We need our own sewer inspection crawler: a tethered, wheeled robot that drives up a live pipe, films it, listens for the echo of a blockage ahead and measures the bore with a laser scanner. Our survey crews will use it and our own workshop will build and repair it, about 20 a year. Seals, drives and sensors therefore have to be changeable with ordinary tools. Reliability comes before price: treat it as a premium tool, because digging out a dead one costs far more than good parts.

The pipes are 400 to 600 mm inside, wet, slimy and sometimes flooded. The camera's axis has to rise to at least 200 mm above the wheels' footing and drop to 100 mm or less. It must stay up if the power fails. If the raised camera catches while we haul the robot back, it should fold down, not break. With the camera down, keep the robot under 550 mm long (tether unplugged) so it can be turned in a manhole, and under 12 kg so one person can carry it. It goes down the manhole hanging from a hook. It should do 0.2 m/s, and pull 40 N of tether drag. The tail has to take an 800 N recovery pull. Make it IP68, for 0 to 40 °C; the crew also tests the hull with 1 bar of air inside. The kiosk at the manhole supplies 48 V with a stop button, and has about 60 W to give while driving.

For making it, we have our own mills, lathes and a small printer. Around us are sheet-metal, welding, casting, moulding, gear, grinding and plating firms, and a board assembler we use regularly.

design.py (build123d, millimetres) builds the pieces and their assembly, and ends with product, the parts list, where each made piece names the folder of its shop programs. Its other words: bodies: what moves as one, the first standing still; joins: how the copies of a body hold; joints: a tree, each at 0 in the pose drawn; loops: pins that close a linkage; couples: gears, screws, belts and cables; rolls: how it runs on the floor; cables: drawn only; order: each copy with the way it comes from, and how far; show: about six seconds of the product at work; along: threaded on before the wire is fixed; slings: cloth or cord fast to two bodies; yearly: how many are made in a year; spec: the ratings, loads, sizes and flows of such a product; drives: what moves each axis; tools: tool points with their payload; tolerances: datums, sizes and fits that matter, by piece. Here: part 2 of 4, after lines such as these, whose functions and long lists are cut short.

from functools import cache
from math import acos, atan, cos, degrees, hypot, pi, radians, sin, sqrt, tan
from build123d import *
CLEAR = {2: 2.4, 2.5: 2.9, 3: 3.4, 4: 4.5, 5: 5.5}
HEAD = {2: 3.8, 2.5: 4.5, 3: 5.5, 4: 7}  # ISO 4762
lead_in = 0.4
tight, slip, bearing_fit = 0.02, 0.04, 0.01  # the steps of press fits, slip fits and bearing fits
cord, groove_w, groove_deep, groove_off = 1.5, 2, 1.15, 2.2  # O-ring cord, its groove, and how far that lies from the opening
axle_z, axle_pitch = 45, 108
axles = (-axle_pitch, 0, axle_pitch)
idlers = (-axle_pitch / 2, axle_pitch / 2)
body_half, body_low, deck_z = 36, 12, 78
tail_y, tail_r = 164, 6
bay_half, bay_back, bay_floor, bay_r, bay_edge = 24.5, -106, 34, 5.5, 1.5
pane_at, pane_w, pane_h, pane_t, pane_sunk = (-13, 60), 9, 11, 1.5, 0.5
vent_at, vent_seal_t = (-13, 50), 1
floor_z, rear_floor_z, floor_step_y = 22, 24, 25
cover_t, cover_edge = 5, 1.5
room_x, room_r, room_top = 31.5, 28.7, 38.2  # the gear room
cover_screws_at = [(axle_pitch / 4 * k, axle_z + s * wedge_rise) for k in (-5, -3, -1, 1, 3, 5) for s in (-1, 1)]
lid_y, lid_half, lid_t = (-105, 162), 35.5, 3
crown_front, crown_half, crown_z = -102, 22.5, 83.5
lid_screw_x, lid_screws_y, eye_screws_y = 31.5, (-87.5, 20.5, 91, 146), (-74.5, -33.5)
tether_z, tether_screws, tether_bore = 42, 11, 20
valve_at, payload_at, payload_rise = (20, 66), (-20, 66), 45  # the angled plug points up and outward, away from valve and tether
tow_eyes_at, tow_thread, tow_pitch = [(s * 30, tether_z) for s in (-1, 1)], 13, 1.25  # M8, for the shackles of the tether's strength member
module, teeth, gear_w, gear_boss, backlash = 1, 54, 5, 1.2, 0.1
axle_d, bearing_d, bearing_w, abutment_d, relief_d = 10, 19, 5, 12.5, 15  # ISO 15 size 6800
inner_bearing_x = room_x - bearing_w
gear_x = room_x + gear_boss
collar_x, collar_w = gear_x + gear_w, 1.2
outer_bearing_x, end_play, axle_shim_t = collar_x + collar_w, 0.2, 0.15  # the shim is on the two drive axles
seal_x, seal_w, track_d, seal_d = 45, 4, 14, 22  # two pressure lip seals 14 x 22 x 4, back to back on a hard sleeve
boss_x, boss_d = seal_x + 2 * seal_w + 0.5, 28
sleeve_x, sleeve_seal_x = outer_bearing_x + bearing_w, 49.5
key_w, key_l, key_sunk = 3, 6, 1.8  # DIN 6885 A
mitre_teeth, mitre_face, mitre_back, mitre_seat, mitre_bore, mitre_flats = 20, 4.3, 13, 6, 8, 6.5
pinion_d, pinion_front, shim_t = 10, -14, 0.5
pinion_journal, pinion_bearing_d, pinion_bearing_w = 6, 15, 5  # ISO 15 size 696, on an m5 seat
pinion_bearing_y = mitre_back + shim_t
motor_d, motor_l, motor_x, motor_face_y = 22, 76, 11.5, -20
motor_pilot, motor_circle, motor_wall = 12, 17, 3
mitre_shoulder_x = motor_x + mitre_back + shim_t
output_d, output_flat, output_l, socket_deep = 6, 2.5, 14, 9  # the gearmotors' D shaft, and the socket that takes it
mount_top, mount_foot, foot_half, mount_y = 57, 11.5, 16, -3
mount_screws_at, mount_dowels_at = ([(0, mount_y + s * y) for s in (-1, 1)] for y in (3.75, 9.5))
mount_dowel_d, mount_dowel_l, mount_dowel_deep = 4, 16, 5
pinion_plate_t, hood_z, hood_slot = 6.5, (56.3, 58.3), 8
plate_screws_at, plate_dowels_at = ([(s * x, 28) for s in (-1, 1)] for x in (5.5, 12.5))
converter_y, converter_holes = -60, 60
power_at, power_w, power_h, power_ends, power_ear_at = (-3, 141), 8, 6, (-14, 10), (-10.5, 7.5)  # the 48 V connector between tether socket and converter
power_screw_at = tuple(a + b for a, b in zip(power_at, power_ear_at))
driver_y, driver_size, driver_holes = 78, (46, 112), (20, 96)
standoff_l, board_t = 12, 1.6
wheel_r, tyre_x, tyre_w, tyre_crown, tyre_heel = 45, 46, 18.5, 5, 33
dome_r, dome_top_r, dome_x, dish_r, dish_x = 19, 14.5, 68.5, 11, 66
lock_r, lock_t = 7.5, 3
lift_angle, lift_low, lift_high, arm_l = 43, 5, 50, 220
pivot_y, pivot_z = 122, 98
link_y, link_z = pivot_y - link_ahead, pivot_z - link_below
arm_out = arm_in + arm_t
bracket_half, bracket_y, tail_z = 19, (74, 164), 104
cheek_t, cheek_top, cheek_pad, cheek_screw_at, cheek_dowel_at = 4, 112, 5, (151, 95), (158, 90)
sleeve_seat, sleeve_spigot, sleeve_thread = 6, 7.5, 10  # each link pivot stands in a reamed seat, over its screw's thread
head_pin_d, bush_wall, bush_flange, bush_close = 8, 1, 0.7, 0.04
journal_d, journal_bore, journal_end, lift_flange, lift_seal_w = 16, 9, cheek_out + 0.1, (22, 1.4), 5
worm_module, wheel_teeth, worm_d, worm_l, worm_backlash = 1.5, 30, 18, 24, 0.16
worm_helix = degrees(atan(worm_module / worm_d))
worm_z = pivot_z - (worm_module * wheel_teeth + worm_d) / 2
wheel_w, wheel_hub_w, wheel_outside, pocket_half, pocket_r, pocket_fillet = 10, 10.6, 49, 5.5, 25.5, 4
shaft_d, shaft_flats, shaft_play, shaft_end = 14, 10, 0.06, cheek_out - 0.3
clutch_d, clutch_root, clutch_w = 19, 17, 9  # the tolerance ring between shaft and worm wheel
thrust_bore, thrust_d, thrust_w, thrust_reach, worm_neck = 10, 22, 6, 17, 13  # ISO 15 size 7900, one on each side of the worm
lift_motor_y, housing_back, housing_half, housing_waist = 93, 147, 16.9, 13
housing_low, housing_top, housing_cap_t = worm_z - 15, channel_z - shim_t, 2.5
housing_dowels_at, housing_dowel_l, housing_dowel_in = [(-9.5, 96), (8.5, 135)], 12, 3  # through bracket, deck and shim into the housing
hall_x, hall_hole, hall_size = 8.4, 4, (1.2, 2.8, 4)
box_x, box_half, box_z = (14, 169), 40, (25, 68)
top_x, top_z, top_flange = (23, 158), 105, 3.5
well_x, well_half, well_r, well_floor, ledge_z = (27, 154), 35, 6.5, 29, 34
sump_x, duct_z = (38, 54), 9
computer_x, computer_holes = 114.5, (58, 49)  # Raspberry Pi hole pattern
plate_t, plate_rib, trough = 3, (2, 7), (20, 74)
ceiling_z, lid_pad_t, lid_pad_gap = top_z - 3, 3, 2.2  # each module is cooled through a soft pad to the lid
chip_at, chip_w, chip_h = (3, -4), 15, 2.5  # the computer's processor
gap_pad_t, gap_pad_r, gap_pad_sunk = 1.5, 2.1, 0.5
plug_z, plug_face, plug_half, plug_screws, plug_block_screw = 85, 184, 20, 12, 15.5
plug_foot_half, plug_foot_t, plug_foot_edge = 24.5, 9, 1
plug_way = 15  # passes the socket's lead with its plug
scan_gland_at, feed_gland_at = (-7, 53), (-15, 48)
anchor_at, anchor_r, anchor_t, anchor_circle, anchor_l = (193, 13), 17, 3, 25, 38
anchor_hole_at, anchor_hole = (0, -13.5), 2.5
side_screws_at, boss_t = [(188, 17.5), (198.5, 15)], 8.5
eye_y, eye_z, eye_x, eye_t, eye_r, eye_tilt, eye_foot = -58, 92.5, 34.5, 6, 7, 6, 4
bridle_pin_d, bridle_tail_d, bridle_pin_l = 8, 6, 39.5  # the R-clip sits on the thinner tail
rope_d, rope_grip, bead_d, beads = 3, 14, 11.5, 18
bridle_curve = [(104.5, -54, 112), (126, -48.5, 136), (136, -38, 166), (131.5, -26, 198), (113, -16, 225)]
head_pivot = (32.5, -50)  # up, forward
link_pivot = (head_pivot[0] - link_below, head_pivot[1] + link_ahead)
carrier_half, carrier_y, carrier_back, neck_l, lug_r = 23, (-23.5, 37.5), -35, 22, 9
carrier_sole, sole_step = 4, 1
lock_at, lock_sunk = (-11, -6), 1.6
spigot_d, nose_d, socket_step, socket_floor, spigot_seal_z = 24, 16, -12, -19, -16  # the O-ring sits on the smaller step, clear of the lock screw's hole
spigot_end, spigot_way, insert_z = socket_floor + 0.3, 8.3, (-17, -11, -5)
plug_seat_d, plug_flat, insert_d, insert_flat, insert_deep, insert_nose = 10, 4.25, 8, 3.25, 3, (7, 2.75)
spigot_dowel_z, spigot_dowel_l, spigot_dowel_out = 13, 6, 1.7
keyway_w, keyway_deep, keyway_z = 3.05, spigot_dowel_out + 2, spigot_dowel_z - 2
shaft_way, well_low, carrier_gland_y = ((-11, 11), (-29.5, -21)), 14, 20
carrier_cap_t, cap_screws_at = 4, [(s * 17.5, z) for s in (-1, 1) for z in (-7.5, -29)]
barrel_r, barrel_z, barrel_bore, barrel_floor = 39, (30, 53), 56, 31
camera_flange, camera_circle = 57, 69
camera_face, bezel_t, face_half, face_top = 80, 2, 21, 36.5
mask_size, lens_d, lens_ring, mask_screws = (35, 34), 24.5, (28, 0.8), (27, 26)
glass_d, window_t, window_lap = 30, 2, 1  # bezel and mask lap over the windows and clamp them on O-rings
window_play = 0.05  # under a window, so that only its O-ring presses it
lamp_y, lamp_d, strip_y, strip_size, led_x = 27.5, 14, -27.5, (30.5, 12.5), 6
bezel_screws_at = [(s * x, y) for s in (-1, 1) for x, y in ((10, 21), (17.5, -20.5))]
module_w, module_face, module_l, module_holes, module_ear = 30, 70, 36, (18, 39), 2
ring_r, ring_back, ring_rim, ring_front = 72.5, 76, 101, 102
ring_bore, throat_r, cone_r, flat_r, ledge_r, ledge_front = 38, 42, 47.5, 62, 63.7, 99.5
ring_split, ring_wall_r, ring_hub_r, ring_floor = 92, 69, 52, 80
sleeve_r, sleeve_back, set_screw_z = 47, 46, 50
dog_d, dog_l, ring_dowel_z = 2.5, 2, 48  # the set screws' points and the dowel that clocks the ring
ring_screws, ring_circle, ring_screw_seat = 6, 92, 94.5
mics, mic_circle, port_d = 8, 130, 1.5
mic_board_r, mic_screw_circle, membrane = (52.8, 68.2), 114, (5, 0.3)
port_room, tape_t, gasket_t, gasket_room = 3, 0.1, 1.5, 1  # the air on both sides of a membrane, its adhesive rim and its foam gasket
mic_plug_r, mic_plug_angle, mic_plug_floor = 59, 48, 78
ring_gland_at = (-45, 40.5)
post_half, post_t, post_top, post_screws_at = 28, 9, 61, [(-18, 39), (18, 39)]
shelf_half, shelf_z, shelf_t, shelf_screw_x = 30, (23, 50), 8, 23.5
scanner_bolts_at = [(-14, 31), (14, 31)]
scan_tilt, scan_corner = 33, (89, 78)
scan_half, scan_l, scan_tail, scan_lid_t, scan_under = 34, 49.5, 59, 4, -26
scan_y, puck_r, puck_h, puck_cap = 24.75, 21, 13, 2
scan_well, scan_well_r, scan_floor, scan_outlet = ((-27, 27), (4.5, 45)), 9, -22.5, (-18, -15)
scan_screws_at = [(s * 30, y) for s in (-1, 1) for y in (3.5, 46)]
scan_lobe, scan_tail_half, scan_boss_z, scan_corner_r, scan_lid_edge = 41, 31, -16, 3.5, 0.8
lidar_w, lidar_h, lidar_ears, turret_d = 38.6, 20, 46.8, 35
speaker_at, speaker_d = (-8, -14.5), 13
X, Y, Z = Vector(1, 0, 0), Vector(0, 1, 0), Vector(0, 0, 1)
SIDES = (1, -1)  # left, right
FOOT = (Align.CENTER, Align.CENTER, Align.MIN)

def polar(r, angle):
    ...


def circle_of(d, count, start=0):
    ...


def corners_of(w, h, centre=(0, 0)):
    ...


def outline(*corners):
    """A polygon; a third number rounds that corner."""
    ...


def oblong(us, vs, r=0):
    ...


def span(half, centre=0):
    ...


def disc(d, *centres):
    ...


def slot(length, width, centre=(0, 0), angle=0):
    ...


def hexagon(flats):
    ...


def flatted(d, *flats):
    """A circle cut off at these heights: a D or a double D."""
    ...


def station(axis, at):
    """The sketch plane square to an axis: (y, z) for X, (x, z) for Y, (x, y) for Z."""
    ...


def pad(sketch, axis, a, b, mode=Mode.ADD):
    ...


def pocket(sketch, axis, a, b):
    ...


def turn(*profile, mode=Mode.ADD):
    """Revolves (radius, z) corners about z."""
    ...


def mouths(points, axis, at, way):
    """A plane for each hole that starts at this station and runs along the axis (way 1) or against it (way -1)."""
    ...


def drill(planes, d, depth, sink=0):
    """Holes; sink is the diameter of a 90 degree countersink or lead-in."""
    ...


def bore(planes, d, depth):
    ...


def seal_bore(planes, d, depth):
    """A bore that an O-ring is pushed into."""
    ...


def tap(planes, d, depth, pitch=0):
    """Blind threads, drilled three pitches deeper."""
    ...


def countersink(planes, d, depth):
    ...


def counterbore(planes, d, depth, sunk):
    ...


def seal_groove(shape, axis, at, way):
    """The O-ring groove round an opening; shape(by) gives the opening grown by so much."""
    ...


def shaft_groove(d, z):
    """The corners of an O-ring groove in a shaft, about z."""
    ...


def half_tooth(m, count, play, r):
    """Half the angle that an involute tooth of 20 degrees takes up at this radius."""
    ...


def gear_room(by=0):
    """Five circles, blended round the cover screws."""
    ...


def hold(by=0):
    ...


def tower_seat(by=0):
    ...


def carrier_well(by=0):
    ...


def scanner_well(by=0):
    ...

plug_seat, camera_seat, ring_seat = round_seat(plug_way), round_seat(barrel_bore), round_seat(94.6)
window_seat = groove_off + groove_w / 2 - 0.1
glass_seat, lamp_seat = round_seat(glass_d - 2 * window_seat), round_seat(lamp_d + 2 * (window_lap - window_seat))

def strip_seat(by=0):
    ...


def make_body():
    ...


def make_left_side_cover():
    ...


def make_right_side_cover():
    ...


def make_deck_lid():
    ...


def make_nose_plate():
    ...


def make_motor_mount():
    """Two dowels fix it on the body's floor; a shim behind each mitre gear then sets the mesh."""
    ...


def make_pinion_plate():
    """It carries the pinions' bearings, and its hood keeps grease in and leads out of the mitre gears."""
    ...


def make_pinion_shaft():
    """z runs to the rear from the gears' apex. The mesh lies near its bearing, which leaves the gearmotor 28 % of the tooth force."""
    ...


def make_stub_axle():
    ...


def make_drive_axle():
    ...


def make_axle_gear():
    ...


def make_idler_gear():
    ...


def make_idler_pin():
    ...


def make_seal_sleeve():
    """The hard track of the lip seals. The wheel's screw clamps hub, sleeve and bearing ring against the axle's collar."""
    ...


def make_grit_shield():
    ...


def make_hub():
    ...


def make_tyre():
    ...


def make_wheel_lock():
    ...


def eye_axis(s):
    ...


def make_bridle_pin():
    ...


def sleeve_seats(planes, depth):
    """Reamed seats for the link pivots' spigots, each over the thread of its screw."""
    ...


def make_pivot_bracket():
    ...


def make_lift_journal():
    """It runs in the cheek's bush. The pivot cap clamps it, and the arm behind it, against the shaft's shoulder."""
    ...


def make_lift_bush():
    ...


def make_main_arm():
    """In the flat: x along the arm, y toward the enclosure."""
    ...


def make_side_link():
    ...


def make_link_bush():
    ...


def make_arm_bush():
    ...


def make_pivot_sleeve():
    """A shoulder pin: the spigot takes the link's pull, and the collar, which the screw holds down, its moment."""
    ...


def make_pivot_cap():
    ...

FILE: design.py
def make_plug_block():
    """z runs from the enclosure's lid to the socket; y is square to the arm."""
    length, step, top = plug_face - top_x[1], box_x[1] - top_x[1] + 0.3, top_z - plug_z
    with BuildPart() as block:
        low = box_z[1] + top_flange + 0.3 - plug_z
        pad(oblong(span(plug_foot_half), (low, top)), Z, 0, plug_foot_t)
        chamfer(block.faces().sort_by(Axis.Z)[-1].edges().filter_by(Axis.Y), plug_foot_edge)
        pad(oblong(span(plug_half), (low, top)), Z, 0, step)
        pad(outline((-plug_half, -23, 1), (plug_half, -23, 1), (plug_half, top), (-plug_half, top)), Z, step, length)
        drill(mouths([(0, 0)], Z, 0, 1), plug_way, length)
        bore(mouths([(0, 0)], Z, length, -1), 20, 11)
        seal_groove(plug_seat, Z, 0, 1)
        counterbore(mouths([(s * plug_block_screw, 0) for s in SIDES], Z, length, -1), 3, length, 6.5)
        tap(mouths(corners_of(2 * plug_screws, 2 * plug_screws), Z, length, -1), 3, 7.5)
    return block.part


module_places = {"modem": (111, 0), "digitiser": (58, -17), "converter": (67, 14)}
module_sizes = {"modem": (26, 40, 11), "digitiser": (40, 22, 8), "converter": (22, 30, 10)}
module_z = {name: ceiling_z - lid_pad_gap - size[2] for name, size in module_sizes.items()}
deck_levels = [ledge_z + k * (standoff_l + board_t) for k in range(3)]  # the feet of the enclosure's three tiers of standoffs
plate_z = deck_levels[2] + standoff_l


def module_holes_of(name):
    (w, l, _), (x, y) = module_sizes[name], module_places[name]
    return [(x + s * (w / 2 - 3), y) for s in SIDES] if w > l else [(x, y + s * (l / 2 - 3)) for s in SIDES]


def make_board_plate():
    """Its posts hold each module up against its pad on the lid; the ribs carry the pads' push back to the standoffs."""
    half, (rib_w, rib_h) = 31, plate_rib
    with BuildPart() as plate:
        pad(outline((37, -half, 4), (147, -half, 4), (147, half, 4), (56, half, 4), (56, -6, 4), (37, -6, 4)), Z, 0, plate_t)
        for xs in ((79, 94), (128, 152)):  # windows over the audio board's plugs
            pocket(oblong(xs, span(19), 3), Z, 0, plate_t)
        for s, start in zip(SIDES, (60, 41)):
            pad(oblong((start, 143), (s * half, s * (half - rib_w))), Z, plate_t, plate_t + rib_h)
        drill(mouths(corners_of(*computer_holes, (computer_x, 0)), Z, 0, 1), 3, plate_t)
        for name, z in module_z.items():
            screws, top = module_holes_of(name), z - plate_z
            pad(disc(6.4, *screws), Z, plate_t, top)
            drill(mouths(screws, Z, 0, 1), 3, top - 7)
            drill(mouths(screws, Z, 0, 1), 1.7, top)
    return plate.part


anchor_screws_at = circle_of(anchor_circle, 3, -lift_angle)


def side_block(s):
    x, z = anchor_at
    with BuildPart() as block:
        pad(outline((160, 9, 1), (x + anchor_r - 1, 9, 1), (x + anchor_r - 1, 18, 8), (x, 43, 1), (box_x[1] + 0.5, 42, 1), (box_x[1] + 0.5, box_z[0] - 0.5, 1.6), (160, box_z[0] - 0.5, 1)), Y, s * arm_out, s * box_half)
        pad(disc(2 * anchor_r, anchor_at), Y, s * (box_half - boss_t), s * box_half)
        counterbore(mouths(side_screws_at, Y, s * box_half, -s), 4, box_half - arm_out, 7.5)
        tap(mouths([(x + u, z + v) for u, v in anchor_screws_at], Y, s * box_half, -s), 3, 5.8)
    return block.part


def make_left_side_block():
    return side_block(1)


def make_right_side_block():
    return side_block(-1)


def make_bridle_anchor():
    with BuildPart() as anchor:
        turn((0, 0), (anchor_r, 0), (anchor_r, anchor_t - 0.5), (anchor_r - 0.5, anchor_t), (6, anchor_t, 1), (6, 17), (3.3, 19), (3.3, anchor_l - 0.4), (2.9, anchor_l), (0, anchor_l))
        drill(mouths([(0, 0)], Z, anchor_l, -1), rope_d, rope_grip + 1)
        drill(mouths(circle_of(anchor_circle, 3), Z, 0, 1), CLEAR[3], anchor_t)
        drill(mouths([anchor_hole_at], Z, 0, 1), anchor_hole, anchor_t)
    return anchor.part


# ---------------------------------------------------------------- Head
def make_head_carrier():
    (low, top), (up, ahead) = carrier_y, head_pivot
    with BuildPart() as carrier:
        pad(outline((-carrier_half, low + carrier_sole), (carrier_half, low + carrier_sole), (carrier_half, top, 2), (-carrier_half, top, 2)), Z, carrier_back, 0)
        pad(oblong(span(carrier_half - sole_step), (low, low + 2 * carrier_sole), 2), Z, carrier_back, 0)
        pad(disc(2 * carrier_half - 1), Z, 0, neck_l)
        for s in SIDES:
            with BuildSketch() as lug:
                add(outline((16, carrier_back + 1), (16, carrier_back), (up - 8.1, ahead - 3.9), (up + 7.2, ahead + 5.2), (top - 3, carrier_back - 4, 3), (top - 3, carrier_back + 1)))
                add(disc(2 * lug_r, head_pivot))
            pad(lug.sketch, X, s * (arm_out + 1), s * carrier_half)
            bore(mouths([head_pivot], X, s * carrier_half, -s), head_pin_d, carrier_half - arm_out)
            sleeve_seats(mouths([link_pivot], X, s * carrier_half, -s), sleeve_spigot + 0.5)
        # The camera's socket, its lock, and the way of its cable
        bore(mouths([(0, 0)], Z, neck_l, -1), spigot_d, neck_l - socket_step)
        seal_bore(mouths([(0, 0)], Z, socket_step, -1), nose_d, socket_step - socket_floor)
        drill(mouths([(0, 0)], Z, socket_floor, -1), 2 * insert_flat - 0.2, insert_deep + 3)
        pocket(flatted(insert_d, insert_flat), Z, socket_floor - insert_deep, socket_floor)
        pocket(slot(2 * keyway_deep, keyway_w, (0, -spigot_d / 2), 90), Z, keyway_z, neck_l)
        drill(mouths([lock_at], X, carrier_half, -1), 5.1, carrier_half + 8)
        drill(mouths([lock_at], X, carrier_half, -1), 10, lock_sunk)
        drill(mouths([lock_at], X, -carrier_half, 1), 5, carrier_half - 8)
        pocket(carrier_well(), Y, well_low, top)
        drill(mouths([(0, sum(shaft_way[1]) / 2)], Y, well_low, -1), insert_d, well_low + 5)
        seal_groove(carrier_well, Y, top, -1)
        tap(mouths(cap_screws_at, Y, top, -1), 3, 7.5)
        drill(mouths([(0, carrier_gland_y)], Z, carrier_back, 1), 10, 7)
    return carrier.part


def make_carrier_cap():
    with BuildPart() as cap:
        pad(oblong(span(carrier_half - 1), (carrier_back + 1, -3), 3), Y, 0, carrier_cap_t)
        chamfer(cap.faces().sort_by(Axis.Y)[-1].edges(), 0.6)
        countersink(mouths(cap_screws_at, Y, carrier_cap_t, -1), 3, carrier_cap_t)
    return cap.part


camera_screws_at = [polar(camera_circle / 2, a) for a in (30, 150, 210, 330)]
set_screw_angles, ring_dowel_angle = (225, 315), 270


def radial(angle, r, z):
    return Plane((*polar(r, angle), z), z_dir=(*polar(1, angle), 0))


def make_camera_barrel():
    r, spigot, nose, way, step, (back, front) = barrel_r - 0.05, (spigot_d - slip) / 2, (nose_d - slip) / 2, spigot_way / 2, socket_step + 0.5, barrel_z
    with BuildPart() as barrel:
        turn((way, spigot_end), (nose - 0.6, spigot_end), (nose, spigot_end + 0.6), *shaft_groove(2 * nose, spigot_seal_z), (nose, step), (spigot - 0.8, step), (spigot, step + 0.8),
             (spigot, neck_l), (carrier_half + 2, neck_l), (r, back), (r, front), (barrel_bore / 2 + lead_in, front), (barrel_bore / 2, front - lead_in), (barrel_bore / 2, barrel_floor), (way, barrel_floor))
        pocket(flatted(plug_seat_d, plug_flat), Z, spigot_end, insert_z[2])
        drill([radial(ring_dowel_angle, spigot + spigot_dowel_out - spigot_dowel_l - 0.2, spigot_dowel_z)], 3, spigot_dowel_l)
        pocket(oblong((lock_at[0] + 2.55, -spigot_d), span(2.55, lock_at[1])), X, *span(spigot_d))
        seal_groove(camera_seat, Z, front, -1)
        tap(mouths(camera_screws_at, Z, front, -1), 3, 7.5)
        drill([radial(a, r - dog_l + 0.2, set_screw_z) for a in set_screw_angles], dog_d + 0.1, dog_l)
        drill([radial(ring_dowel_angle, r - 5, ring_dowel_z)], 3, 6)
    return barrel.part


def camera_outline():
    return outline((-face_half, -face_top, 13), (face_half, -face_top, 13), (face_half, 21, 8), (0, face_top + 5, 12), (-face_half, 21, 8))


led_places = [(0, lamp_y + 1.1), (-led_x, strip_y), (led_x, strip_y)]
led_wires_at, led_deep = [(0, lamp_y - 4), (0, strip_y + 2.6)], 6.5
window_seats = [(glass_seat, 0), (lamp_seat, lamp_y), (strip_seat, strip_y)]


def make_camera_head():
    nose, seat = camera_face - bezel_t, barrel_z[1]
    with BuildPart() as head:
        turn((0, seat - 2), (barrel_bore / 2 - slip - lead_in, seat - 2), (barrel_bore / 2 - slip, seat - 2 + lead_in), (barrel_bore / 2 - slip, seat), (barrel_r - 0.05, seat), (barrel_r - 0.05, camera_flange), (0, camera_flange))
        pad(camera_outline(), Z, camera_flange, nose)
        drill(mouths(camera_screws_at, Z, camera_flange, -1), CLEAR[3], camera_flange - seat)
        tap(mouths(bezel_screws_at, Z, nose, -1), 2.5, 7)
        tap(mouths(corners_of(*mask_screws), Z, nose, -1), 2, 4.8)
        # Rooms for the camera module, its window and the lamps
        pocket(oblong(span(module_w / 2 + 1), span(module_w / 2 + 1), 4.2), Z, seat - 2, module_face)
        tap(mouths(corners_of(*module_holes), Z, seat - 2, 1), 2, 6.8)
        drill(mouths([(0, 0)], Z, nose, -1), 23, nose - module_face)
        for shape, y in window_seats:
            pocket(Pos(0, y) * shape(groove_off + groove_w / 2), Z, nose - window_t - window_play, nose)
            seal_groove(lambda by: Pos(0, y) * shape(by), Z, nose - window_t, -1)
        for shape, y in window_seats[1:]:
            pocket(Pos(0, y) * shape(0.3), Z, nose - led_deep, nose)
        drill(mouths(led_wires_at, Z, nose - led_deep, -1), 2, 25)  # the lamps' leads are potted in these
    return head.part


def make_camera_bezel():
    with BuildPart() as bezel:
        pad(camera_outline(), Z, 0, bezel_t)
        pocket(oblong(span(mask_size[0] / 2), span(mask_size[1] / 2), 1), Z, 0, bezel_t)
        pocket(disc(lamp_d, (0, lamp_y)), Z, 0, bezel_t)
        pocket(slot(*strip_size, (0, strip_y)), Z, 0, bezel_t)
        drill(mouths(bezel_screws_at, Z, 0, 1), CLEAR[2.5], bezel_t)
    return bezel.part


def make_lens_mask():
    with BuildPart() as mask:
        pad(oblong(*[span(size / 2 - 0.15) for size in mask_size], 1), Z, 0, bezel_t)
        pad(disc(lens_ring[0]), Z, bezel_t, bezel_t + lens_ring[1])
        bore(mouths([(0, 0)], Z, bezel_t + lens_ring[1], -1), lens_d, bezel_t + lens_ring[1])
        countersink(mouths(corners_of(*mask_screws), Z, bezel_t, -1), 2, bezel_t)
    return mask.part


def make_upper_lamp_window():
    with BuildPart() as window:
        pad(lamp_seat(window_seat), Z, 0, window_t)
    return window.part


def make_lower_lamp_window():
    with BuildPart() as window:
        pad(strip_seat(window_seat), Z, 0, window_t)
    return window.part


def make_ring_housing():
    with BuildPart() as ring:
        turn((barrel_r + 0.8, sleeve_back), (sleeve_r, sleeve_back), (sleeve_r, ring_back, 1), (ring_r - 1, ring_back), (ring_r, ring_back + 1), (ring_r, ring_rim - 0.8), (ring_r - 0.8, ring_rim),
             (ring_wall_r + 0.6, ring_rim), (ring_wall_r, ring_rim - 0.6), (ring_wall_r, ring_split), (throat_r, ring_split), (throat_r - 1.5, ring_split - 5), (throat_r - 1.5, ring_split - 6.5),
             (ring_bore + 1, ring_split - 6.5), (ring_bore, ring_split - 7.5), (ring_bore, camera_flange), (barrel_r, camera_flange), (barrel_r, sleeve_back + 0.8))
        # The room of the microphones
        turn((ring_hub_r, ring_floor), (ring_wall_r - 0.5, ring_floor), (ring_wall_r - 0.5, ring_split), (ring_hub_r, ring_split), mode=Mode.SUBTRACT)
        pocket(slot(30, 14, polar(mic_plug_r + 1, mic_plug_angle), mic_plug_angle + 90), Z, mic_plug_floor, ring_floor)  # under the board's plug
        seal_groove(ring_seat, Z, ring_split, -1)
        tap(mouths(circle_of(ring_circle, ring_screws, 90), Z, ring_split, -1), 3, 6.5)
        drill(mouths([ring_gland_at], Z, ring_back, 1), 12, ring_floor - ring_back)
        tap(mouths(post_screws_at, Z, sleeve_back, 1), 3, 8)
        drill([radial(a, barrel_r - 1, set_screw_z) for a in set_screw_angles], 4, 10)
        pocket(slot(10, 3.1, polar(barrel_r, ring_dowel_angle), ring_dowel_angle), Z, sleeve_back, ring_dowel_z + 2)
    return ring.part


mic_places, mic_screws_at = circle_of(mic_circle, mics, 180 / mics), circle_of(mic_screw_circle, 4)
rim_seal_z = 95.5


def make_ring_face():
    rim = ring_wall_r - 0.05
    with BuildPart() as face:
        turn((throat_r, ring_split), (rim - 0.6, ring_split), (rim, ring_split + 0.6), *shaft_groove(2 * rim, rim_seal_z), (rim, ledge_front), (ledge_r, ledge_front), (flat_r, ring_front), (cone_r, ring_front))
        screws = circle_of(ring_circle, ring_screws, 90)
        counterbore(mouths(screws, Z, ring_front, -1), 3, ring_front - ring_split, ring_front - ring_screw_seat)
        drill(mouths(mic_places, Z, ring_split, 1), port_d, ring_front - ring_split)
        drill(mouths(mic_places, Z, ring_split, 1), membrane[0] + 0.5, gasket_room + membrane[1])
        drill(mouths(mic_places, Z, ring_split, 1), port_room, gasket_room + membrane[1] + 0.4)
        tap(mouths(mic_screws_at, Z, ring_split, 1), 2.5, 5.5)
    return face.part


def make_scanner_post():
    with BuildPart() as post:
        pad(oblong(span(post_half), (30, post_top), 1), Z, sleeve_back - post_t, sleeve_back)
        pocket(disc(2 * barrel_r + 0.6), Z, sleeve_back - post_t, sleeve_back)
        drill(mouths(post_screws_at, Z, sleeve_back, -1), CLEAR[3], post_t)
        tap(mouths([(s * shelf_screw_x, sleeve_back - post_t / 2) for s in SIDES], Y, post_top, -1), 4, 9.5)
    return post.part


def make_scanner_shelf():
    with BuildPart() as shelf:
        pad(oblong(span(shelf_half), shelf_z, 1), Y, post_top, post_top + shelf_t)
        drill(mouths([(s * shelf_screw_x, sleeve_back - post_t / 2) for s in SIDES] + scanner_bolts_at, Y, post_top, 1), CLEAR[4], shelf_t)
    return shelf.part


scanner_in_head = Plane((0, *scan_corner), x_dir=X, z_dir=(0, cos(radians(scan_tilt)), sin(radians(scan_tilt))))


def on_shelf(ahead, above=0):
    """A point over the shelf, as (y, z) of the scanner."""
    p = scanner_in_head.to_local_coords(Vector(0, post_top + shelf_t + above, ahead))
    return p.Y, p.Z


scanner_bolts = [Plane((x, *on_shelf(z)), z_dir=(0, sin(radians(scan_tilt)), cos(radians(scan_tilt)))) for x, z in scanner_bolts_at]


def make_scanner_housing():
    rim, lobe = -scan_lid_t, scan_lobe
    front = (0, (post_top + shelf_t - scan_corner[0]) / cos(radians(scan_tilt)))
    with BuildPart() as housing:
        pad(outline((0, rim), front, (*on_shelf(21), 3), (lobe, -40, 3), (lobe, scan_under, 3.5), (scan_tail, scan_under, 1), (scan_tail, 2, 1), (scan_l + 0.3, 2), (scan_l + 0.3, rim)), X, -scan_half, scan_half)
        # The tail is set in from the sides, and a round boss stands under each screw of the lid
        for s in SIDES:
            pocket(outline((scan_l, 5), (scan_l, scan_boss_z), (lobe, scan_boss_z, 3.2), (lobe, -40), (scan_tail + 1, -40), (scan_tail + 1, 5)), X, s * scan_tail_half, s * scan_half)
        with BuildSketch() as corners:
            add(oblong(span(scan_half), (0, scan_l)))
            add(oblong(span(scan_half), (0, scan_l), scan_corner_r), mode=Mode.SUBTRACT)
        pocket(corners.sketch, Z, scan_boss_z, rim)
        for s in SIDES:  # notches over the shelf's screws
            pocket(outline(on_shelf(48, -5), (*on_shelf(48, 5), 3.2), (*on_shelf(35, 5), 3.2), on_shelf(35, -5)), X, s * (shelf_screw_x - 4.5), s * scan_half)
        tap(mouths(scan_screws_at, Z, rim, -1), 3, 7.5)
        drill(mouths([speaker_at], Y, 0, 1), speaker_d + 0.1, 3)
        # The scanner's well
        pocket(scanner_well(), Z, scan_floor, rim)
        seal_groove(scanner_well, Z, rim, -1)
        tap(mouths([(s * lidar_ears / 2, scan_y) for s in SIDES], Z, scan_floor, -1), 2.5, 5)
        drill(mouths([speaker_at], Y, 0, 1), 8, 6)
        drill(mouths([scan_outlet], Y, scan_tail, -1), 10, 18)
        tap(scanner_bolts, 4, 9.5)
    return housing.part


def make_scanner_lid():
    with BuildPart() as lid:
        pad(oblong(span(scan_half), (0, scan_l), scan_corner_r), Z, -scan_lid_t, 0)
        for s in SIDES:
            pocket(outline((s * (scan_half - scan_lid_edge), 0), (s * scan_half, 0), (s * scan_half, -scan_lid_edge)), Y, 0, scan_l)
        pad(disc(2 * puck_r + 5, (0, scan_y)), Z, 0, 1.5)
        for x, y in scan_screws_at:
            pocket(oblong(span(8.5, x + (5 if x > 0 else -5)), span(8.5, y + (5 if y > scan_y else -5)), 3.3), Z, -2, 0)
        drill(mouths(scan_screws_at, Z, 0, -1), CLEAR[3], scan_lid_t)
        drill(mouths([(0, scan_y)], Z, 1.5, -1), turret_d + 2, scan_lid_t + 1.5)
        drill(mouths([(0, scan_y)], Z, 1.5, -1), 2 * puck_r + 0.1, 2.5)
    return lid.part


def make_scanner_window():
    with BuildPart() as window:
        turn((puck_r - 2, -1), (puck_r - 0.3, -1), (puck_r, -0.7), (puck_r, puck_h - puck_cap), (puck_r - 2, puck_h - puck_cap))
    return window.part


def make_scanner_cap():
    with BuildPart() as cap:
        turn((0, -0.8), (puck_r - 2.35, -0.8), (puck_r - 2.05, -0.5), (puck_r - 2.05, 0), (puck_r, 0), (puck_r, puck_cap - 0.5), (puck_r - 0.5, puck_cap), (0, puck_cap))
    return cap.part


# ---------------------------------------------------------------- Circuit boards, all of them
def make_driver_board():
    with BuildPart() as board:
        pad(oblong(span(driver_size[0] / 2), span(driver_size[1] / 2), 3), Z, 0, board_t)
        drill(mouths(corners_of(*driver_holes), Z, 0, 1), 2.7, board_t)
    return board.part


audio_size = (65, 56)  # Raspberry Pi HAT


def make_audio_board():
    with BuildPart() as board:
        pad(oblong(span(audio_size[0] / 2), span(audio_size[1] / 2), 3), Z, 0, board_t)
        drill(mouths(corners_of(*computer_holes), Z, 0, 1), 2.7, board_t)
    return board.part


def make_microphone_board():
    with BuildPart() as board:
        pad(disc(2 * mic_board_r[1]), Z, 0, board_t)
        pocket(disc(2 * mic_board_r[0]), Z, 0, board_t)
        drill(mouths(mic_screws_at, Z, 0, 1), 2.7, board_t)
        drill(mouths(mic_places, Z, 0, 1), 0.5, board_t)
    return board.part


# ---------------------------------------------------------------- Bought parts, modelled simply
def shank(d, length, top=0):
    return (0, -length), (0.38 * d, -length), (d / 2, 0.12 * d - length), (d / 2, top)


@cache
def make_cap_screw(d, length):  # ISO 4762
    r = HEAD[d] / 2
    with BuildPart() as screw:
        turn(*shank(d, length), (r, 0), (r, 0.9 * d), (r - 0.08 * d, d), (0, d))
        pocket(hexagon({2: 1.5, 2.5: 2, 3: 2.5, 4: 3}[d]), Z, 0.45 * d, d)
    return screw.part


@cache
def make_button_screw(d, length):  # ISO 7380
    with BuildPart() as screw:
        with BuildSketch(Plane.XZ):
            with BuildLine():
                Polyline((0.38 * d, 0.55 * d), (0, 0.55 * d), *shank(d, length), (0.95 * d, 0), (0.95 * d, 0.08 * d))
                RadiusArc((0.95 * d, 0.08 * d), (0.38 * d, 0.55 * d), -0.9 * d)
            make_face()
        revolve(axis=Axis.Z)
        pocket(hexagon({2.5: 1.5, 3: 2, 4: 2.5, 5: 3}[d]), Z, 0.22 * d, d)
    return screw.part


@cache
def make_countersunk_screw(d, length):  # ISO 10642
    with BuildPart() as screw:
        turn(*shank(d, length, -0.62 * d), (1.12 * d, 0), (0, 0))
        pocket(hexagon({2: 1.3, 3: 2, 4: 2.5}[d]), Z, -0.44 * d, 0)
    return screw.part


@cache
def make_dog_screw(d, length):  # ISO 4028
    with BuildPart() as screw:
        turn((0, -length), (dog_d / 2, -length), (dog_d / 2, dog_l - length), (d / 2, dog_l - length + (d - dog_d) / 2), (d / 2, 0), (0, 0))
        pocket(hexagon(d / 2), Z, -2.5, 0)
    return screw.part


@cache
def make_tapping_screw(d, length):
    with BuildPart() as screw:
        turn(*shank(d, length), (0.9 * d, 0), (0.9 * d, 0.7 * d, 0.3 * d), (0, 0.7 * d))
        for angle in (0, 90):
            pocket(slot(d, 0.2 * d, angle=angle), Z, 0.3 * d, d)
    return screw.part


@cache
def make_ring(inside, outside, length):
    """Washers, dowels, magnets, glasses."""
    with BuildPart() as ring:
        turn((inside / 2, 0), (outside / 2, 0), (outside / 2, length), (inside / 2, length))
    return ring.part


@cache
def make_race(inside, outside, length):
    """A bearing's ring; its corners are broken."""
    with BuildPart() as race:
        turn(*[(d / 2, z, 0.3) for d, z in ((inside, 0), (outside, 0), (outside, length), (inside, length))])
    return race.part


@cache
def make_thrust_race(outer):
    """A ring of an angular-contact bearing; the inner one pushes the outer one up."""
    (seat, low, high) = (thrust_d / 2, 8.5, 6.5) if outer else (thrust_bore / 2, 8.45, 6.45)
    with BuildPart() as race:
        turn((seat, 0, 0.3), (low, 0), (high, thrust_w), (seat, thrust_w, 0.3))
    return race.part


def make_clutch_ring():
    """A split strip whose waves press on the shaft and in the wheel."""
    waves, strip, root, crest = 16, 0.4, (clutch_root - slip) / 2, (clutch_d + slip) / 2
    face = lambda low, high: [polar(r, 4 + 22 * k + turned) for k in range(waves) for r, turned in ((low, 0), (low, 3), (high, 9), (high, 13), (low, 19))]
    with BuildPart() as ring:
        pad(outline(*face(root + strip, crest), *face(root, crest - strip)[::-1]), Z, *span(clutch_w / 2))
    return ring.part


@cache
def make_lip_seal():
    """Its open side, which faces the pressure, is up."""
    lip, r = track_d / 2 - 0.15, seal_d / 2 + 0.08
    with BuildPart() as seal:
        turn((lip + 0.5, 0), (r, 0), (r, seal_w), (r - 1.2, seal_w), (r - 1.2, 1.3), (lip + 1.5, 1.3), (lip + 1.5, seal_w - 0.8), (lip + 0.5, seal_w - 0.8), (lip, seal_w - 1.6))
    return seal.part


@cache
def make_lift_seal():
    """Its pressure lip faces down, into the tower; its wiper is on top, and grease lies between the two."""
    lip, r, w = shaft_d / 2 - 0.15, seal_d / 2 + 0.08, lift_seal_w
    with BuildPart() as seal:
        turn((r - 1.2, 0), (r, 0), (r, w), (lip, w), (lip, w - 0.4), (lip + 0.8, w - 1.2), (lip + 0.8, 2.8), (lip, 1.6), (lip + 0.5, 0.8), (lip + 1.6, 0.8), (lip + 1.6, w - 1.4), (r - 1.2, w - 1.4))
    return seal.part


@cache
def make_pull_dowel():  # DIN 7979, m6
    r = (mount_dowel_d + bearing_fit) / 2
    with BuildPart() as dowel:
        turn((0, 0), (r - 0.3, 0), (r, 0.6), (r, mount_dowel_l), (0, mount_dowel_l))
        drill(mouths([(0, 0)], Z, mount_dowel_l, -1), 2.05, 6)
    return dowel.part


@cache
def make_hall_switch():
    """It senses along x."""
    thick, wide, high = hall_size
    with BuildPart() as switch:
        pad(oblong((0, thick), span(wide / 2)), Z, *span(high / 2))
    return switch.part


@cache
def make_key(width, length):  # DIN 6885 A
    with BuildPart() as key:
        pad(slot(length, width, angle=90), Y, 0, width)
    return key.part


def make_worm_wheel():
    """Throated: each gap curves round the worm. The first tooth is on +x."""
    pitch_r, reach, r = worm_module * wheel_teeth / 2, pivot_z - worm_z, wheel_outside / 2
    side = [(clutch_d / 2, wheel_hub_w / 2 - lead_in), (clutch_d / 2 + lead_in, wheel_hub_w / 2), (13, wheel_hub_w / 2), (13, wheel_w / 2), (r - 1.5, wheel_w / 2), (r, wheel_w / 2 - 1.5)]
    flank = lambda s: [polar(at, s * (180 / wheel_teeth - half_tooth(worm_module, wheel_teeth, worm_backlash, at))) for at in (pitch_r - 1.25 * worm_module, pitch_r, pitch_r + 1.4 * worm_module)]
    with BuildLine() as gap:
        ThreePointArc(*flank(1))
        Line(flank(1)[2], flank(-1)[2])
        ThreePointArc(*flank(-1)[::-1])
        Line(flank(-1)[0], flank(1)[0])
    hob_axis = Axis((reach + 0.7 * worm_d, 0, 0), Y)
    cutter = Solid.revolve(Face(gap.wire()).rotate(hob_axis, -30), 60, hob_axis).rotate(Axis.X, -worm_helix)
    with BuildPart() as wheel:
        turn(*[(u, -z) for u, z in side], *side[::-1])
        Torus(reach, reach - pitch_r - worm_module, mode=Mode.SUBTRACT)
        with PolarLocations(0, wheel_teeth, 180 / wheel_teeth):
            add(cutter, mode=Mode.SUBTRACT)
    return wheel.part


@cache
def make_o_ring(d):
    with BuildPart() as ring:
        Torus(d / 2, cord / 2)
    return ring.part


@cache
def make_cord_ring(shape):
    """An O-ring as it lies in its groove; z = 0 is the groove's mouth."""
    path = (Pos(0, 0, cord / 2 - groove_deep) * shape(groove_off)).face().outer_wire()
    with BuildPart() as ring:
        with BuildSketch(Plane(path @ 0, z_dir=path % 0)):
            Circle(cord / 2)
        sweep(path=path, is_frenet=False)
    return ring.part

@cache
def make_mitre_gear():
    """Its apex is the origin; the first tooth is on +x."""
    r, cone = module * mitre_teeth / 2, module * mitre_teeth / sqrt(2)
    toe, lean = 1 - mitre_face / cone, module / sqrt(2)
    tip, root = (r + lean, r - lean), (r - 1.6 * lean, r + 1.6 * lean)
    with BuildPart() as gear:
        turn((0, mitre_back - mitre_seat), (5.2, mitre_back - mitre_seat), (root[0] * toe, root[1] * toe), (tip[0] * toe, tip[1] * toe), tip, root, (7, root[1]), (7, mitre_back), (0, mitre_back))
        heel = Plane((r, 0, r), x_dir=Y, z_dir=(1, 0, 1))
        gap = [(-0.42, 1.25), (-0.55, 0.8), (-0.86, 0), (-1.45, -1.2), (1.45, -1.2), (0.86, 0), (0.55, 0.8), (0.42, 1.25)]
        cutter = Solid.make_loft([Wire.make_polygon([heel.from_local_coords((u * module, v * module)) * k for u, v in gap]) for k in (0.6, 1.1)], ruled=True)
        with PolarLocations(0, mitre_teeth, 180 / mitre_teeth):
            add(cutter, mode=Mode.SUBTRACT)
        pocket(flatted(mitre_bore, *span(mitre_flats / 2)), Z, 0, mitre_back)
    return gear.part


motor_screws_at = circle_of(motor_circle, 3, 270)


@cache
def make_gearmotor():
    r, pilot = motor_d / 2, motor_pilot / 2 - slip / 2
    with BuildPart() as motor:
        turn((0, -motor_l), (r - 1, -motor_l), (r - 1, 7 - motor_l), (r, 7 - motor_l), (r, -35.5), (r - 0.4, -35), (r, -34.5), (r, 0), (pilot, 0), (pilot, 2), (4.05, 2), (4.05, -12), (0, -12))
        drill(mouths(motor_screws_at, Z, 0, -1), 2.5, 6.5)
    return motor.part


@cache
def make_gearmotor_shaft():
    with BuildPart() as shaft:
        pad(disc(8), Z, -11.9, 4.5)
        pad(flatted(output_d - slip, output_flat - tight), Z, 4.5, output_l - 0.2)
    return shaft.part


@cache
def make_gland(d, flats, length, thread, cable):
    with BuildPart() as gland:
        turn((0, -thread), (d / 2, -thread), (d / 2, length - 3), (flats / 2 - 0.2, length - 3), (flats / 2 - 0.2, length, 1.8), (0, length))
        pad(hexagon(flats), Z, 0, 3)
        pad(hexagon(flats), Z, 4.5, length - 3)
        drill(mouths([(0, 0)], Z, length, -1), cable + 0.2, length + thread)
    return gland.part


cable_plug_l, elbow_z, elbow_l = 30, 19, 28


@cache
def make_cable_socket():
    with BuildPart() as socket:
        turn((0, -5), (5, -5), (5, 0), (4, 0), (4, 11), (0, 11))
        pad(hexagon(12), Z, 0, 3)
    return socket.part


@cache
def make_cable_plug():
    with BuildPart() as plug:
        turn((4, 3.5), (5, 3.5), (5, 13), (4.4, 13), (4.4, 14), (4.8, 14), (4.8, 22), (2.8, cable_plug_l), (2.1, cable_plug_l), (2.1, 22), (0, 22), (0, 11), (4, 11))
    return plug.part


def make_angled_plug():
    """Its cable leaves along +x."""
    with BuildPart() as plug:
        turn((4, 3.5), (5, 3.5), (5, 13), (4.4, 13), (4.4, elbow_z), (0, elbow_z), (0, 11), (4, 11))
        pad(disc(9.6, (0, elbow_z)), X, -5, elbow_l)
        drill(mouths([(0, elbow_z)], X, elbow_l, -1), 5.2, 8)
    return plug.part


@cache
def make_tow_eye():
    with BuildPart() as eye:
        turn(*shank(8, tow_thread), (10, 0), (10, 2.5), (5, 7), (0, 7))
        with Locations(Plane.YZ * Pos(0, 18)):
            Torus(14, 4)
    return eye.part


def power_nose(play=0):
    """The keyed section of the 48 V connector."""
    w, low, high = power_w / 2 - 1 + play, 1 - play, power_h - 1 + play
    return outline((-w, low), (w, low), (w, high - 1.2), (w - 1.2, high), (-w, high))


def make_power_socket():
    (u, v), back = power_ear_at, power_ends[0]
    with BuildPart() as socket:
        pad(oblong((back, 0), span(power_w / 2)), Z, 0, power_h)
        pad(oblong((back, 2 * u - back), (0, v + 3.5), 2), Z, 0, 1.5)
        drill(mouths([power_ear_at], Z, 0, 1), CLEAR[3], 1.5)
        pocket(power_nose(0.03), X, -6.2, 0)
    return socket.part


def make_power_plug():
    with BuildPart() as plug:
        pad(oblong((0, power_ends[1]), span(power_w / 2)), Z, 0.3, power_h)
        pad(power_nose(), X, -6, 0)
    return plug.part


@cache
def make_standoff():
    with BuildPart() as standoff:
        pad(hexagon(4.5), Z, 0, standoff_l)
        pad(disc(2.5), Z, -5, 0)
        drill(mouths([(0, 0)], Z, standoff_l, -1), 2.5, 7)
    return standoff.part


def make_fill_valve():
    with BuildPart() as valve:
        turn((0, -8), (5, -8), (5, 0), (3.8, 0), (3.8, 5), (4.8, 5), (4.8, 14, 1.5), (0, 14))
        pad(hexagon(12), Z, 0, 4)
    return valve.part


def make_tether_socket():
    with BuildPart() as socket:
        turn((0, -14), (tether_bore / 2 - slip, -14), (tether_bore / 2 - slip, 0), (12, 0), (12, 22), (9, 22), (9, 8), (0, 8))
        pad(oblong(span(15), span(15), 4), Z, 0, 3)
        drill(mouths(corners_of(2 * tether_screws, 2 * tether_screws), Z, 0, 1), CLEAR[3], 3)
        pad(disc(1.5, *circle_of(10, 6)), Z, 8, 18)
        with Locations(*[radial(angle, 11, 16) for angle in (90, 210, 330)]):
            Cylinder(1.2, 2.5, align=FOOT)
    return socket.part


def make_converter():
    with BuildPart() as converter:
        pad(oblong(span(12.7), span(25.4), 1), Z, 0, 10.2)
        pad(oblong(span(6), span(converter_holes / 2 + 4), 3), Z, 0, 1.5)
        drill(mouths([(0, y) for y in span(converter_holes / 2)], Z, 0, 1), CLEAR[3], 1.5)
    return converter.part


def make_computer():
    """Its sockets face the enclosure's lower end."""
    with BuildPart() as computer:
        pad(oblong((-52.5, 32.5), span(28), 3), Z, 0, board_t)
        drill(mouths(corners_of(*computer_holes), Z, 0, 1), 2.7, board_t)
        for y, high in ((-18, 13.5), (1, 16), (19, 16)):
            pad(oblong((-54.5, -35), span(7.5, y)), Z, board_t, board_t + high)
        pad(oblong(*[span(chip_w / 2, at) for at in chip_at]), Z, board_t, board_t + chip_h)
        pad(oblong(span(25.4), span(2.5, -24.5)), Z, board_t, board_t + 2.5)
    return computer.part


@cache
def make_thermal_pad(thick):
    """At its free thickness; it is squeezed by a fifth to a quarter."""
    with BuildPart() as gap_pad:
        pad(oblong(span(chip_w / 2), span(chip_w / 2), gap_pad_r), Z, 0, thick)
    return gap_pad.part


def make_module(name):
    (w, l, high), (x, y) = module_sizes[name], module_places[name]
    with BuildPart() as unit:
        pad(oblong(span(w / 2), span(l / 2), 1), Z, 0, board_t)
        pad(oblong(span(w / 2 - (6 if w > l else 1)), span(l / 2 - (1 if w > l else 6))), Z, board_t, high)
        drill(mouths([(u - x, v - y) for u, v in module_holes_of(name)], Z, 0, 1), 2.5, board_t)
    return unit.part


def make_panel_socket():
    with BuildPart() as socket:
        turn((0, -10), (9.95, -10), (9.95, 0), (11, 0), (11, 16), (0, 16))
        pad(oblong(span(16), span(16), 3.5), Z, 0, 4)
        drill(mouths(corners_of(2 * plug_screws, 2 * plug_screws), Z, 0, 1), CLEAR[3], 4)
    return socket.part


plug_l = 90


def make_sensor_plug():
    with BuildPart() as plug:
        turn((11, 4.5), (13.6, 4.5), (13.6, 24), (13, 24.5), (13, 26), (13.6, 26.5), (13.6, 33), (13, 33.5), (13, 47, 4), (8.5, 57, 2), (6, 58), (4.8, plug_l), (3.6, plug_l), (3.6, 50), (0, 50), (0, 16), (11, 16))
        pocket(disc(2, *circle_of(28.2, 20)), Z, 9, 24.5)  # the coupling ring's grip
        pocket(disc(3, *circle_of(28, 12)), Z, 35, 44)
    return plug.part


def make_r_clip():
    with BuildPart() as clip:
        with BuildLine():
            leg = Line((11, 0), (-15, 0))
            eye = JernArc(leg @ 1, leg % 1, 4.2, -215)
            back = Line(eye @ 1, eye @ 1 + (eye % 1) * 7.6)
            dip = JernArc(back @ 1, back % 1, 2, 82)
            grip = JernArc(dip @ 1, dip % 1, 3.75, -85)
            flare = JernArc(grip @ 1, grip % 1, 2, 68)
            Line(flare @ 1, flare @ 1 + (flare % 1) * 5)
        with BuildSketch(Plane(leg @ 0, z_dir=leg % 0)):
            Circle(0.75)
        sweep()
    return clip.part


module_seat = barrel_z[1] - 2 - module_face


def make_camera_module():
    with BuildPart() as camera:
        pad(oblong(span(module_w / 2), span(module_w / 2), 3.5), Z, -module_l, -0.3)
        turn((0, -0.3), (11, -0.3), (11, 5.5), (9, 5.5), (8, 3.4), (4.5, 4.8, 12), (0, 4.8))
        pad(oblong(*[span(size / 2 + 2.4) for size in module_holes], 2), Z, module_seat - module_ear, module_seat)
        drill(mouths(corners_of(*module_holes), Z, module_seat, -1), CLEAR[2], module_ear)
    return camera.part


def make_camera_socket():
    """Its flange lies on the floor of the carrier's bore."""
    mouth, floor, _ = insert_z
    with BuildPart() as socket:
        pad(flatted(insert_d - slip, insert_flat - tight), Z, socket_floor - insert_deep + 0.5, socket_floor)
        pad(flatted(plug_seat_d - 0.4, plug_flat - 0.2), Z, socket_floor, mouth - 0.5)
        pad(flatted(*insert_nose), Z, mouth - 0.5, floor - 0.3)
    return socket.part


def make_camera_plug():
    (mouth, floor, back), (d, flat) = insert_z, insert_nose
    with BuildPart() as plug:
        pad(flatted(plug_seat_d - slip, plug_flat - tight), Z, mouth, back)
        pocket(flatted(d + 0.2, flat + 0.1), Z, mouth, floor)
    return plug.part


@cache
def make_lamp():
    with BuildPart() as lamp:
        turn((0, 0), (4, 0), (4, 1.5), (2, 1.5), (2, 3.6, 1.9), (0, 3.6))
    return lamp.part


def make_lidar_base():
    with BuildPart() as base:
        pad(oblong(span(lidar_w / 2), span(turret_d / 2), 10), Z, 0, lidar_h - 2)
        pad(slot(lidar_ears + 6, 6), Z, 0, 3)
        drill(mouths([(s * lidar_ears / 2, 0) for s in SIDES], Z, 0, 1), CLEAR[2.5], 3)
        drill(mouths([(0, 0)], Z, lidar_h - 2, -1), 16.1, 10)
    return base.part


def make_lidar_turret():
    with BuildPart() as turret:
        turn((0, lidar_h - 11.9), (8, lidar_h - 11.9), (8, lidar_h - 1.5), (turret_d / 2, lidar_h - 1.5), (turret_d / 2, lidar_h + 12, 1), (0, lidar_h + 12))
        drill(mouths([(s * 5, lidar_h + 7.5) for s in SIDES], Y, -turret_d / 2, 1), 6, 4)
    return turret.part


def make_speaker():
    with BuildPart() as speaker:
        turn((0, 0), (speaker_d / 2, 0), (speaker_d / 2, 3.5), (speaker_d / 2 - 1.5, 3.5), (speaker_d / 2 - 2, 2.8), (0, 3.2))
    return speaker.part


# ---------------------------------------------------------------- Frames of the moving groups
along = Vector(0, -cos(radians(lift_angle)), sin(radians(lift_angle)))
square = Vector(0, sin(radians(lift_angle)), cos(radians(lift_angle)))
pivot, link_foot = Vector(0, pivot_y, pivot_z), Vector(0, link_y, link_z)
wrist, link_top = pivot + along * arm_l, link_foot + along * arm_l
arm = Plane(pivot, x_dir=along, z_dir=square)
link = Plane(link_foot, x_dir=along, z_dir=square)
head = Plane(wrist + Vector(0, head_pivot[1], -head_pivot[0]), x_dir=X, z_dir=-Y)
scanner = Plane(head.location * scanner_in_head.location)
plug_frame = Plane(arm.from_local_coords((top_x[1], 0, plug_z)), x_dir=X, z_dir=along)


def bridle(s):
    """Wire rope with its beads, swaged into the bridle pin and the anchor."""
    rise = eye_axis(s).z_dir
    start = eye_axis(s).offset(eye_t + 0.2 + bridle_pin_l).origin
    end = arm.from_local_coords((anchor_at[0], s * (box_half + anchor_l), anchor_at[1]))
    first, last = start + rise * (bead_d / 2 + 0.3), end + X * s * (bead_d / 2 + 0.3)
    curve = Edge.make_spline([first, *[Vector(s * x, y, z) for x, y, z in bridle_curve], last])
    centres = [curve @ (k / (beads - 1)) for k in range(beads)]
    stops = [start - rise * rope_grip, *centres, end - X * s * rope_grip]
    with BuildPart() as rope:
        add([Solid.make_cylinder(rope_d / 2, (b - a).length, Plane(a, z_dir=b - a)) for a, b in zip(stops, stops[1:])][::2])
        with Locations(*centres):
            Sphere(bead_d / 2)
        add([Solid.make_cylinder(rope_d / 2, (b - a).length, Plane(a, z_dir=b - a)) for a, b in zip(stops, stops[1:])][1::2])
    return rope.part


def make_left_bridle():
    return bridle(1)


def make_right_bridle():
    return bridle(-1)


# ---------------------------------------------------------------- Where the copies go; z of a screw's place points to its head
def out(s, x, y, z, spin=0):
    """A place that looks out of the robot's left or right side, with y up."""
    return Plane((s * x, y, z), x_dir=Y * s, z_dir=X * s).location * Rot(0, 0, spin)


def places(points, axis, at, way, frame=Plane.XY):
    return [frame.location * plane.location for plane in mouths(points, axis, at, way)]


def both(points, axis, at, frame=Plane.XY):
    return [place for s in SIDES for place in places(points, axis, s * at, s, frame)]


def on_axles(x, ys=axles):
    return [out(s, x, y, axle_z) for s in SIDES for y in ys]


def on_idlers(x, spin=0):
    return [out(s, x, y, axle_z, spin) for s in SIDES for y in idlers]


def rearward(x, y, z):
    return Plane((x, y, z), x_dir=-X, z_dir=Y).location


def up(z):
    return Pos(0, 0, z)


drive_motors = [rearward(s * motor_x, motor_face_y, axle_z) for s in SIDES]
lift_motor = rearward(0, lift_motor_y, worm_z)
mitre_phase = 180 / mitre_teeth
worm_phase = Rot(0, 0, -wheel_teeth * ((90 - lift_angle + 180 / wheel_teeth) % (360 / wheel_teeth) - 180 / wheel_teeth))
worm_place = rearward(0, pivot_y, worm_z) * worm_phase
shaft_place = out(1, 0, pivot_y, pivot_z, -lift_angle)
thrust_places = [rearward(0, pivot_y, worm_z) * Rot(flip, 0, 0) * up(thrust_reach) for flip in (180, 0)]
pinions = [rearward(s * motor_x, 0, axle_z) * Rot(0, 0, mitre_phase) for s in SIDES]
window_z = camera_face - bezel_t - window_t
bridle_pins = [eye_axis(s).location * Rot(0, 0, spin) for s, spin in zip(SIDES, (-38, -5))]
anchors = [Plane(arm.from_local_coords((anchor_at[0], s * box_half, anchor_at[1])), x_dir=-Y, z_dir=X * s).location for s in SIDES]
link_pivots = [out(s, carrier_half, p.Y, p.Z) for p in (link_foot, link_top) for s in SIDES]
caps = [out(s, x, p.Y, p.Z) for p, x in ((pivot, journal_end), (wrist, carrier_half)) for s in SIDES]
stack_at = corners_of(*computer_holes, (computer_x, 0))
driver_z, driver_at = rear_floor_z + standoff_l, corners_of(*driver_holes, (0, driver_y))
socket_place = plug_frame.location * up(plug_face - top_x[1])
lidar_place = scanner.location * Pos(0, scan_y, scan_floor)
glands = [*places([feed_gland_at], X, box_x[0], -1, arm), *places([scan_gland_at], X, box_x[1], 1, arm), *places([(0, carrier_gland_y)], Z, carrier_back, -1, head)]
cable_sockets = [rearward(payload_at[0], tail_y, payload_at[1]) * Rot(0, 0, payload_rise), *places([(0, duct_z)], X, 60, 1, arm), *places([scan_outlet], Y, scan_tail, 1, scanner)]
gland_l, ring_gland_l = 16, 22
ring_gland = places([ring_gland_at], Z, ring_back, -1, head)[0]

if __name__ == "__main__":
    stub_axle, drive_axle, axle_gear, idler_gear, idler_pin = make_stub_axle(), make_drive_axle(), make_axle_gear(), make_idler_gear(), make_idler_pin()
    grit_shield, hub, tyre, wheel_lock = make_grit_shield(), make_hub(), make_tyre(), make_wheel_lock()
    main_arm, side_link, lift_bush, link_bush, arm_bush = make_main_arm(), make_side_link(), make_lift_bush(), make_link_bush(), make_arm_bush()
    pivot_sleeve, pivot_cap, bridle_pin, bridle_anchor, r_clip = make_pivot_sleeve(), make_pivot_cap(), make_bridle_pin(), make_bridle_anchor(), make_r_clip()
    inner_ring, outer_ring = make_race(axle_d, 12.9, bearing_w), make_race(13.3, bearing_d, bearing_w)
    seal_sleeve, pinion_shaft, lift_journal = make_seal_sleeve(), make_pinion_shaft(), make_lift_journal()
    bearings = on_axles(inner_bearing_x) + on_axles(outer_bearing_x) + on_idlers(gear_x)
    assembly = Compound(children=[
        Location() * make_body(),  # Body-1
        Location() * make_left_side_cover(),  # Left side cover-1
        Location() * make_right_side_cover(),  # Right side cover-1
        Location() * make_deck_lid(),  # Deck lid-1
        station(Y, bay_back + pane_sunk).location * Pos(*pane_at) * make_nose_plate(),  # Nose plate-1
        places([vent_at], Y, bay_back, -1)[0] * make_ring(4.1, 7, vent_seal_t),  # Vent seal-1
        places([vent_at], Y, bay_back - vent_seal_t, -1)[0] * make_button_screw(4, 6),  # Vent screw-1
        *[out(s, body_half, 0, 0) * make_cord_ring(gear_room) for s in SIDES],  # Side cover O-ring
        up(deck_z) * make_cord_ring(hold),  # Deck O-ring-1
        *[at * make_countersunk_screw(3, 10) for at in both(cover_screws_at, X, body_half + cover_t)],  # Cover screw
        *[at * make_countersunk_screw(3, 8) for at in places([(s * lid_screw_x, y) for s in SIDES for y in lid_screws_y], Z, deck_z + lid_t, 1)],  # Deck screw
        rearward(0, tail_y, tether_z) * make_tether_socket(),  # Tether socket-1
        *[at * make_cap_screw(3, 8) for at in places(corners_of(2 * tether_screws, 2 * tether_screws, (0, tether_z)), Y, tail_y + 3, 1)],  # Tether socket screw
        places([valve_at], Y, tail_y, 1)[0] * make_fill_valve(),  # Fill valve-1
        *[rearward(x, tail_y, z) * make_tow_eye() for x, z in tow_eyes_at],  # Tow eye
        *[at * make_cable_socket() for at in cable_sockets],  # Cable socket
        cable_sockets[0] * make_angled_plug(),  # Payload plug-1
        *[at * make_cable_plug() for at in cable_sockets[1:]],  # Cable plug
        *[at * make_gland(10, 12, gland_l, 5, 5) for at in glands],  # Cable gland
        Pos(0, converter_y, floor_z) * make_converter(),  # Power converter-1
        *[at * make_cap_screw(3, 6) for at in places([(0, y) for y in span(converter_holes / 2, converter_y)], Z, floor_z + 1.5, 1)],  # Converter screw
        Pos(*power_at, rear_floor_z) * make_power_socket(),  # Power socket-1
        Pos(*power_at, rear_floor_z) * make_power_plug(),  # Power plug-1
        Pos(*power_screw_at, rear_floor_z + 1.5) * make_cap_screw(3, 6),  # Power socket screw-1
        Pos(0, driver_y, driver_z) * make_driver_board(),  # Driver board-1
        *[at * make_standoff() for at in places(driver_at, Z, rear_floor_z, 1) + [p for z in deck_levels for p in places(stack_at, Z, z, 1, arm)]],  # Standoff
        *[at * make_cap_screw(2.5, 6) for at in places(driver_at, Z, driver_z + board_t, 1) + places(mic_screws_at, Z, ring_split - board_t, -1, head)],  # Board screw
        # Wheel drives
        Location() * make_motor_mount(),  # Motor mount-1
        *[at * make_pull_dowel() for at in places(mount_dowels_at, Z, floor_z + mount_foot - mount_dowel_l, 1)],  # Mount dowel
        *[at * make_cap_screw(4, 16) for at in places(mount_screws_at, Z, floor_z + mount_foot, 1)],  # Motor mount screw
        *[at * make_gearmotor() for at in drive_motors],  # Drive gearmotor
        *[at * Rot(0, 0, mitre_phase) * make_gearmotor_shaft() for at in drive_motors],  # Drive gearmotor shaft
        *[at * Pos(*p, motor_wall) * make_cap_screw(2.5, 8) for at in drive_motors + [lift_motor] for p in motor_screws_at],  # Motor screw
        *[at * pinion_shaft for at in pinions],  # Pinion shaft
        *[at * up(mitre_back) * make_ring(pinion_journal + 0.1, 9, shim_t) for at in pinions],  # Pinion shim
        *[at * up(pinion_bearing_y) * make_race(pinion_journal, 8.9, pinion_bearing_w) for at in pinions],  # Pinion bearing inner ring
        *[at * up(pinion_bearing_y) * make_race(9.3, pinion_bearing_d, pinion_bearing_w) for at in pinions],  # Pinion bearing outer ring
        Location() * make_pinion_plate(),  # Pinion plate-1
        *[at * make_cap_screw(3, 12) for at in places(plate_screws_at, Y, pinion_bearing_y + pinion_plate_t, 1)],  # Pinion plate screw
        *[at * make_mitre_gear() for at in pinions],  # Mitre gear
        *[out(s, motor_x, 0, axle_z) * make_mitre_gear() for s in SIDES],  # Mitre gear
        *[at * make_ring(mitre_bore + 0.05, 14, shim_t) for at in on_axles(mitre_shoulder_x - shim_t, [0])],  # Mitre shim
        *[at * make_ring(relief_d, bearing_d - 0.1, axle_shim_t) for at in on_axles(sleeve_x + end_play - axle_shim_t, [0])],  # Axle shim
        *[at * stub_axle for at in on_axles(0, axles[::2])],  # Stub axle
        *[at * drive_axle for at in on_axles(0, [0])],  # Drive axle
        *[at * Pos(0, axle_d / 2 - key_sunk, collar_x - key_l / 2 - 0.1) * make_key(key_w, key_l) for at in on_axles(0)],  # Axle key
        *[at * axle_gear for at in on_axles(gear_x)],  # Axle gear
        *[at * idler_gear for at in on_idlers(gear_x, 180 / teeth)],  # Idler gear
        *[at * idler_pin for at in on_idlers(room_x)],  # Idler pin
        *[at * inner_ring for at in bearings],  # Bearing inner ring
        *[at * outer_ring for at in bearings],  # Bearing outer ring
        *[at * make_o_ring(axle_d - slip - 2 * groove_deep + cord) for at in on_axles(sleeve_seal_x)],  # Axle O-ring
        *[at * seal_sleeve for at in on_axles(sleeve_x)],  # Seal sleeve
        *[at * Rot(flip, 0, 0) * make_lip_seal() for flip in (180, 0) for at in on_axles(seal_x + seal_w)],  # Shaft seal
        *[at * grit_shield for at in on_axles(boss_x + 0.5)],  # Grit shield
        *[at * hub for at in on_axles(tyre_x)],  # Hub
        *[at * tyre for at in on_axles(tyre_x)],  # Tyre
        *[at * wheel_lock for at in on_axles(dish_x)],  # Wheel lock
        *[at * make_button_screw(5, 12) for at in on_axles(dish_x + lock_t)],  # Wheel screw with thread lock
        # Lift drive
        Location() * make_pivot_bracket(),  # Pivot bracket-1
        up(crown_z) * make_cord_ring(tower_seat),  # Bracket O-ring-1
        *[at * make_ring(0, 3, housing_dowel_l) for at in places(housing_dowels_at, Z, housing_top - housing_dowel_in, 1)],  # Housing dowel
        *[at * make_ring(0, 3, 8) for at in both([cheek_dowel_at], X, bracket_half - 4.5)],  # Dowel
        *[at * make_ring(0, 3, 8) for at in places(plate_dowels_at, Y, pinion_bearing_y - 4.5, 1)],  # Dowel
        head.location * radial(ring_dowel_angle, barrel_r - 5.05, ring_dowel_z).location * make_ring(0, 3, 8),  # Dowel-5
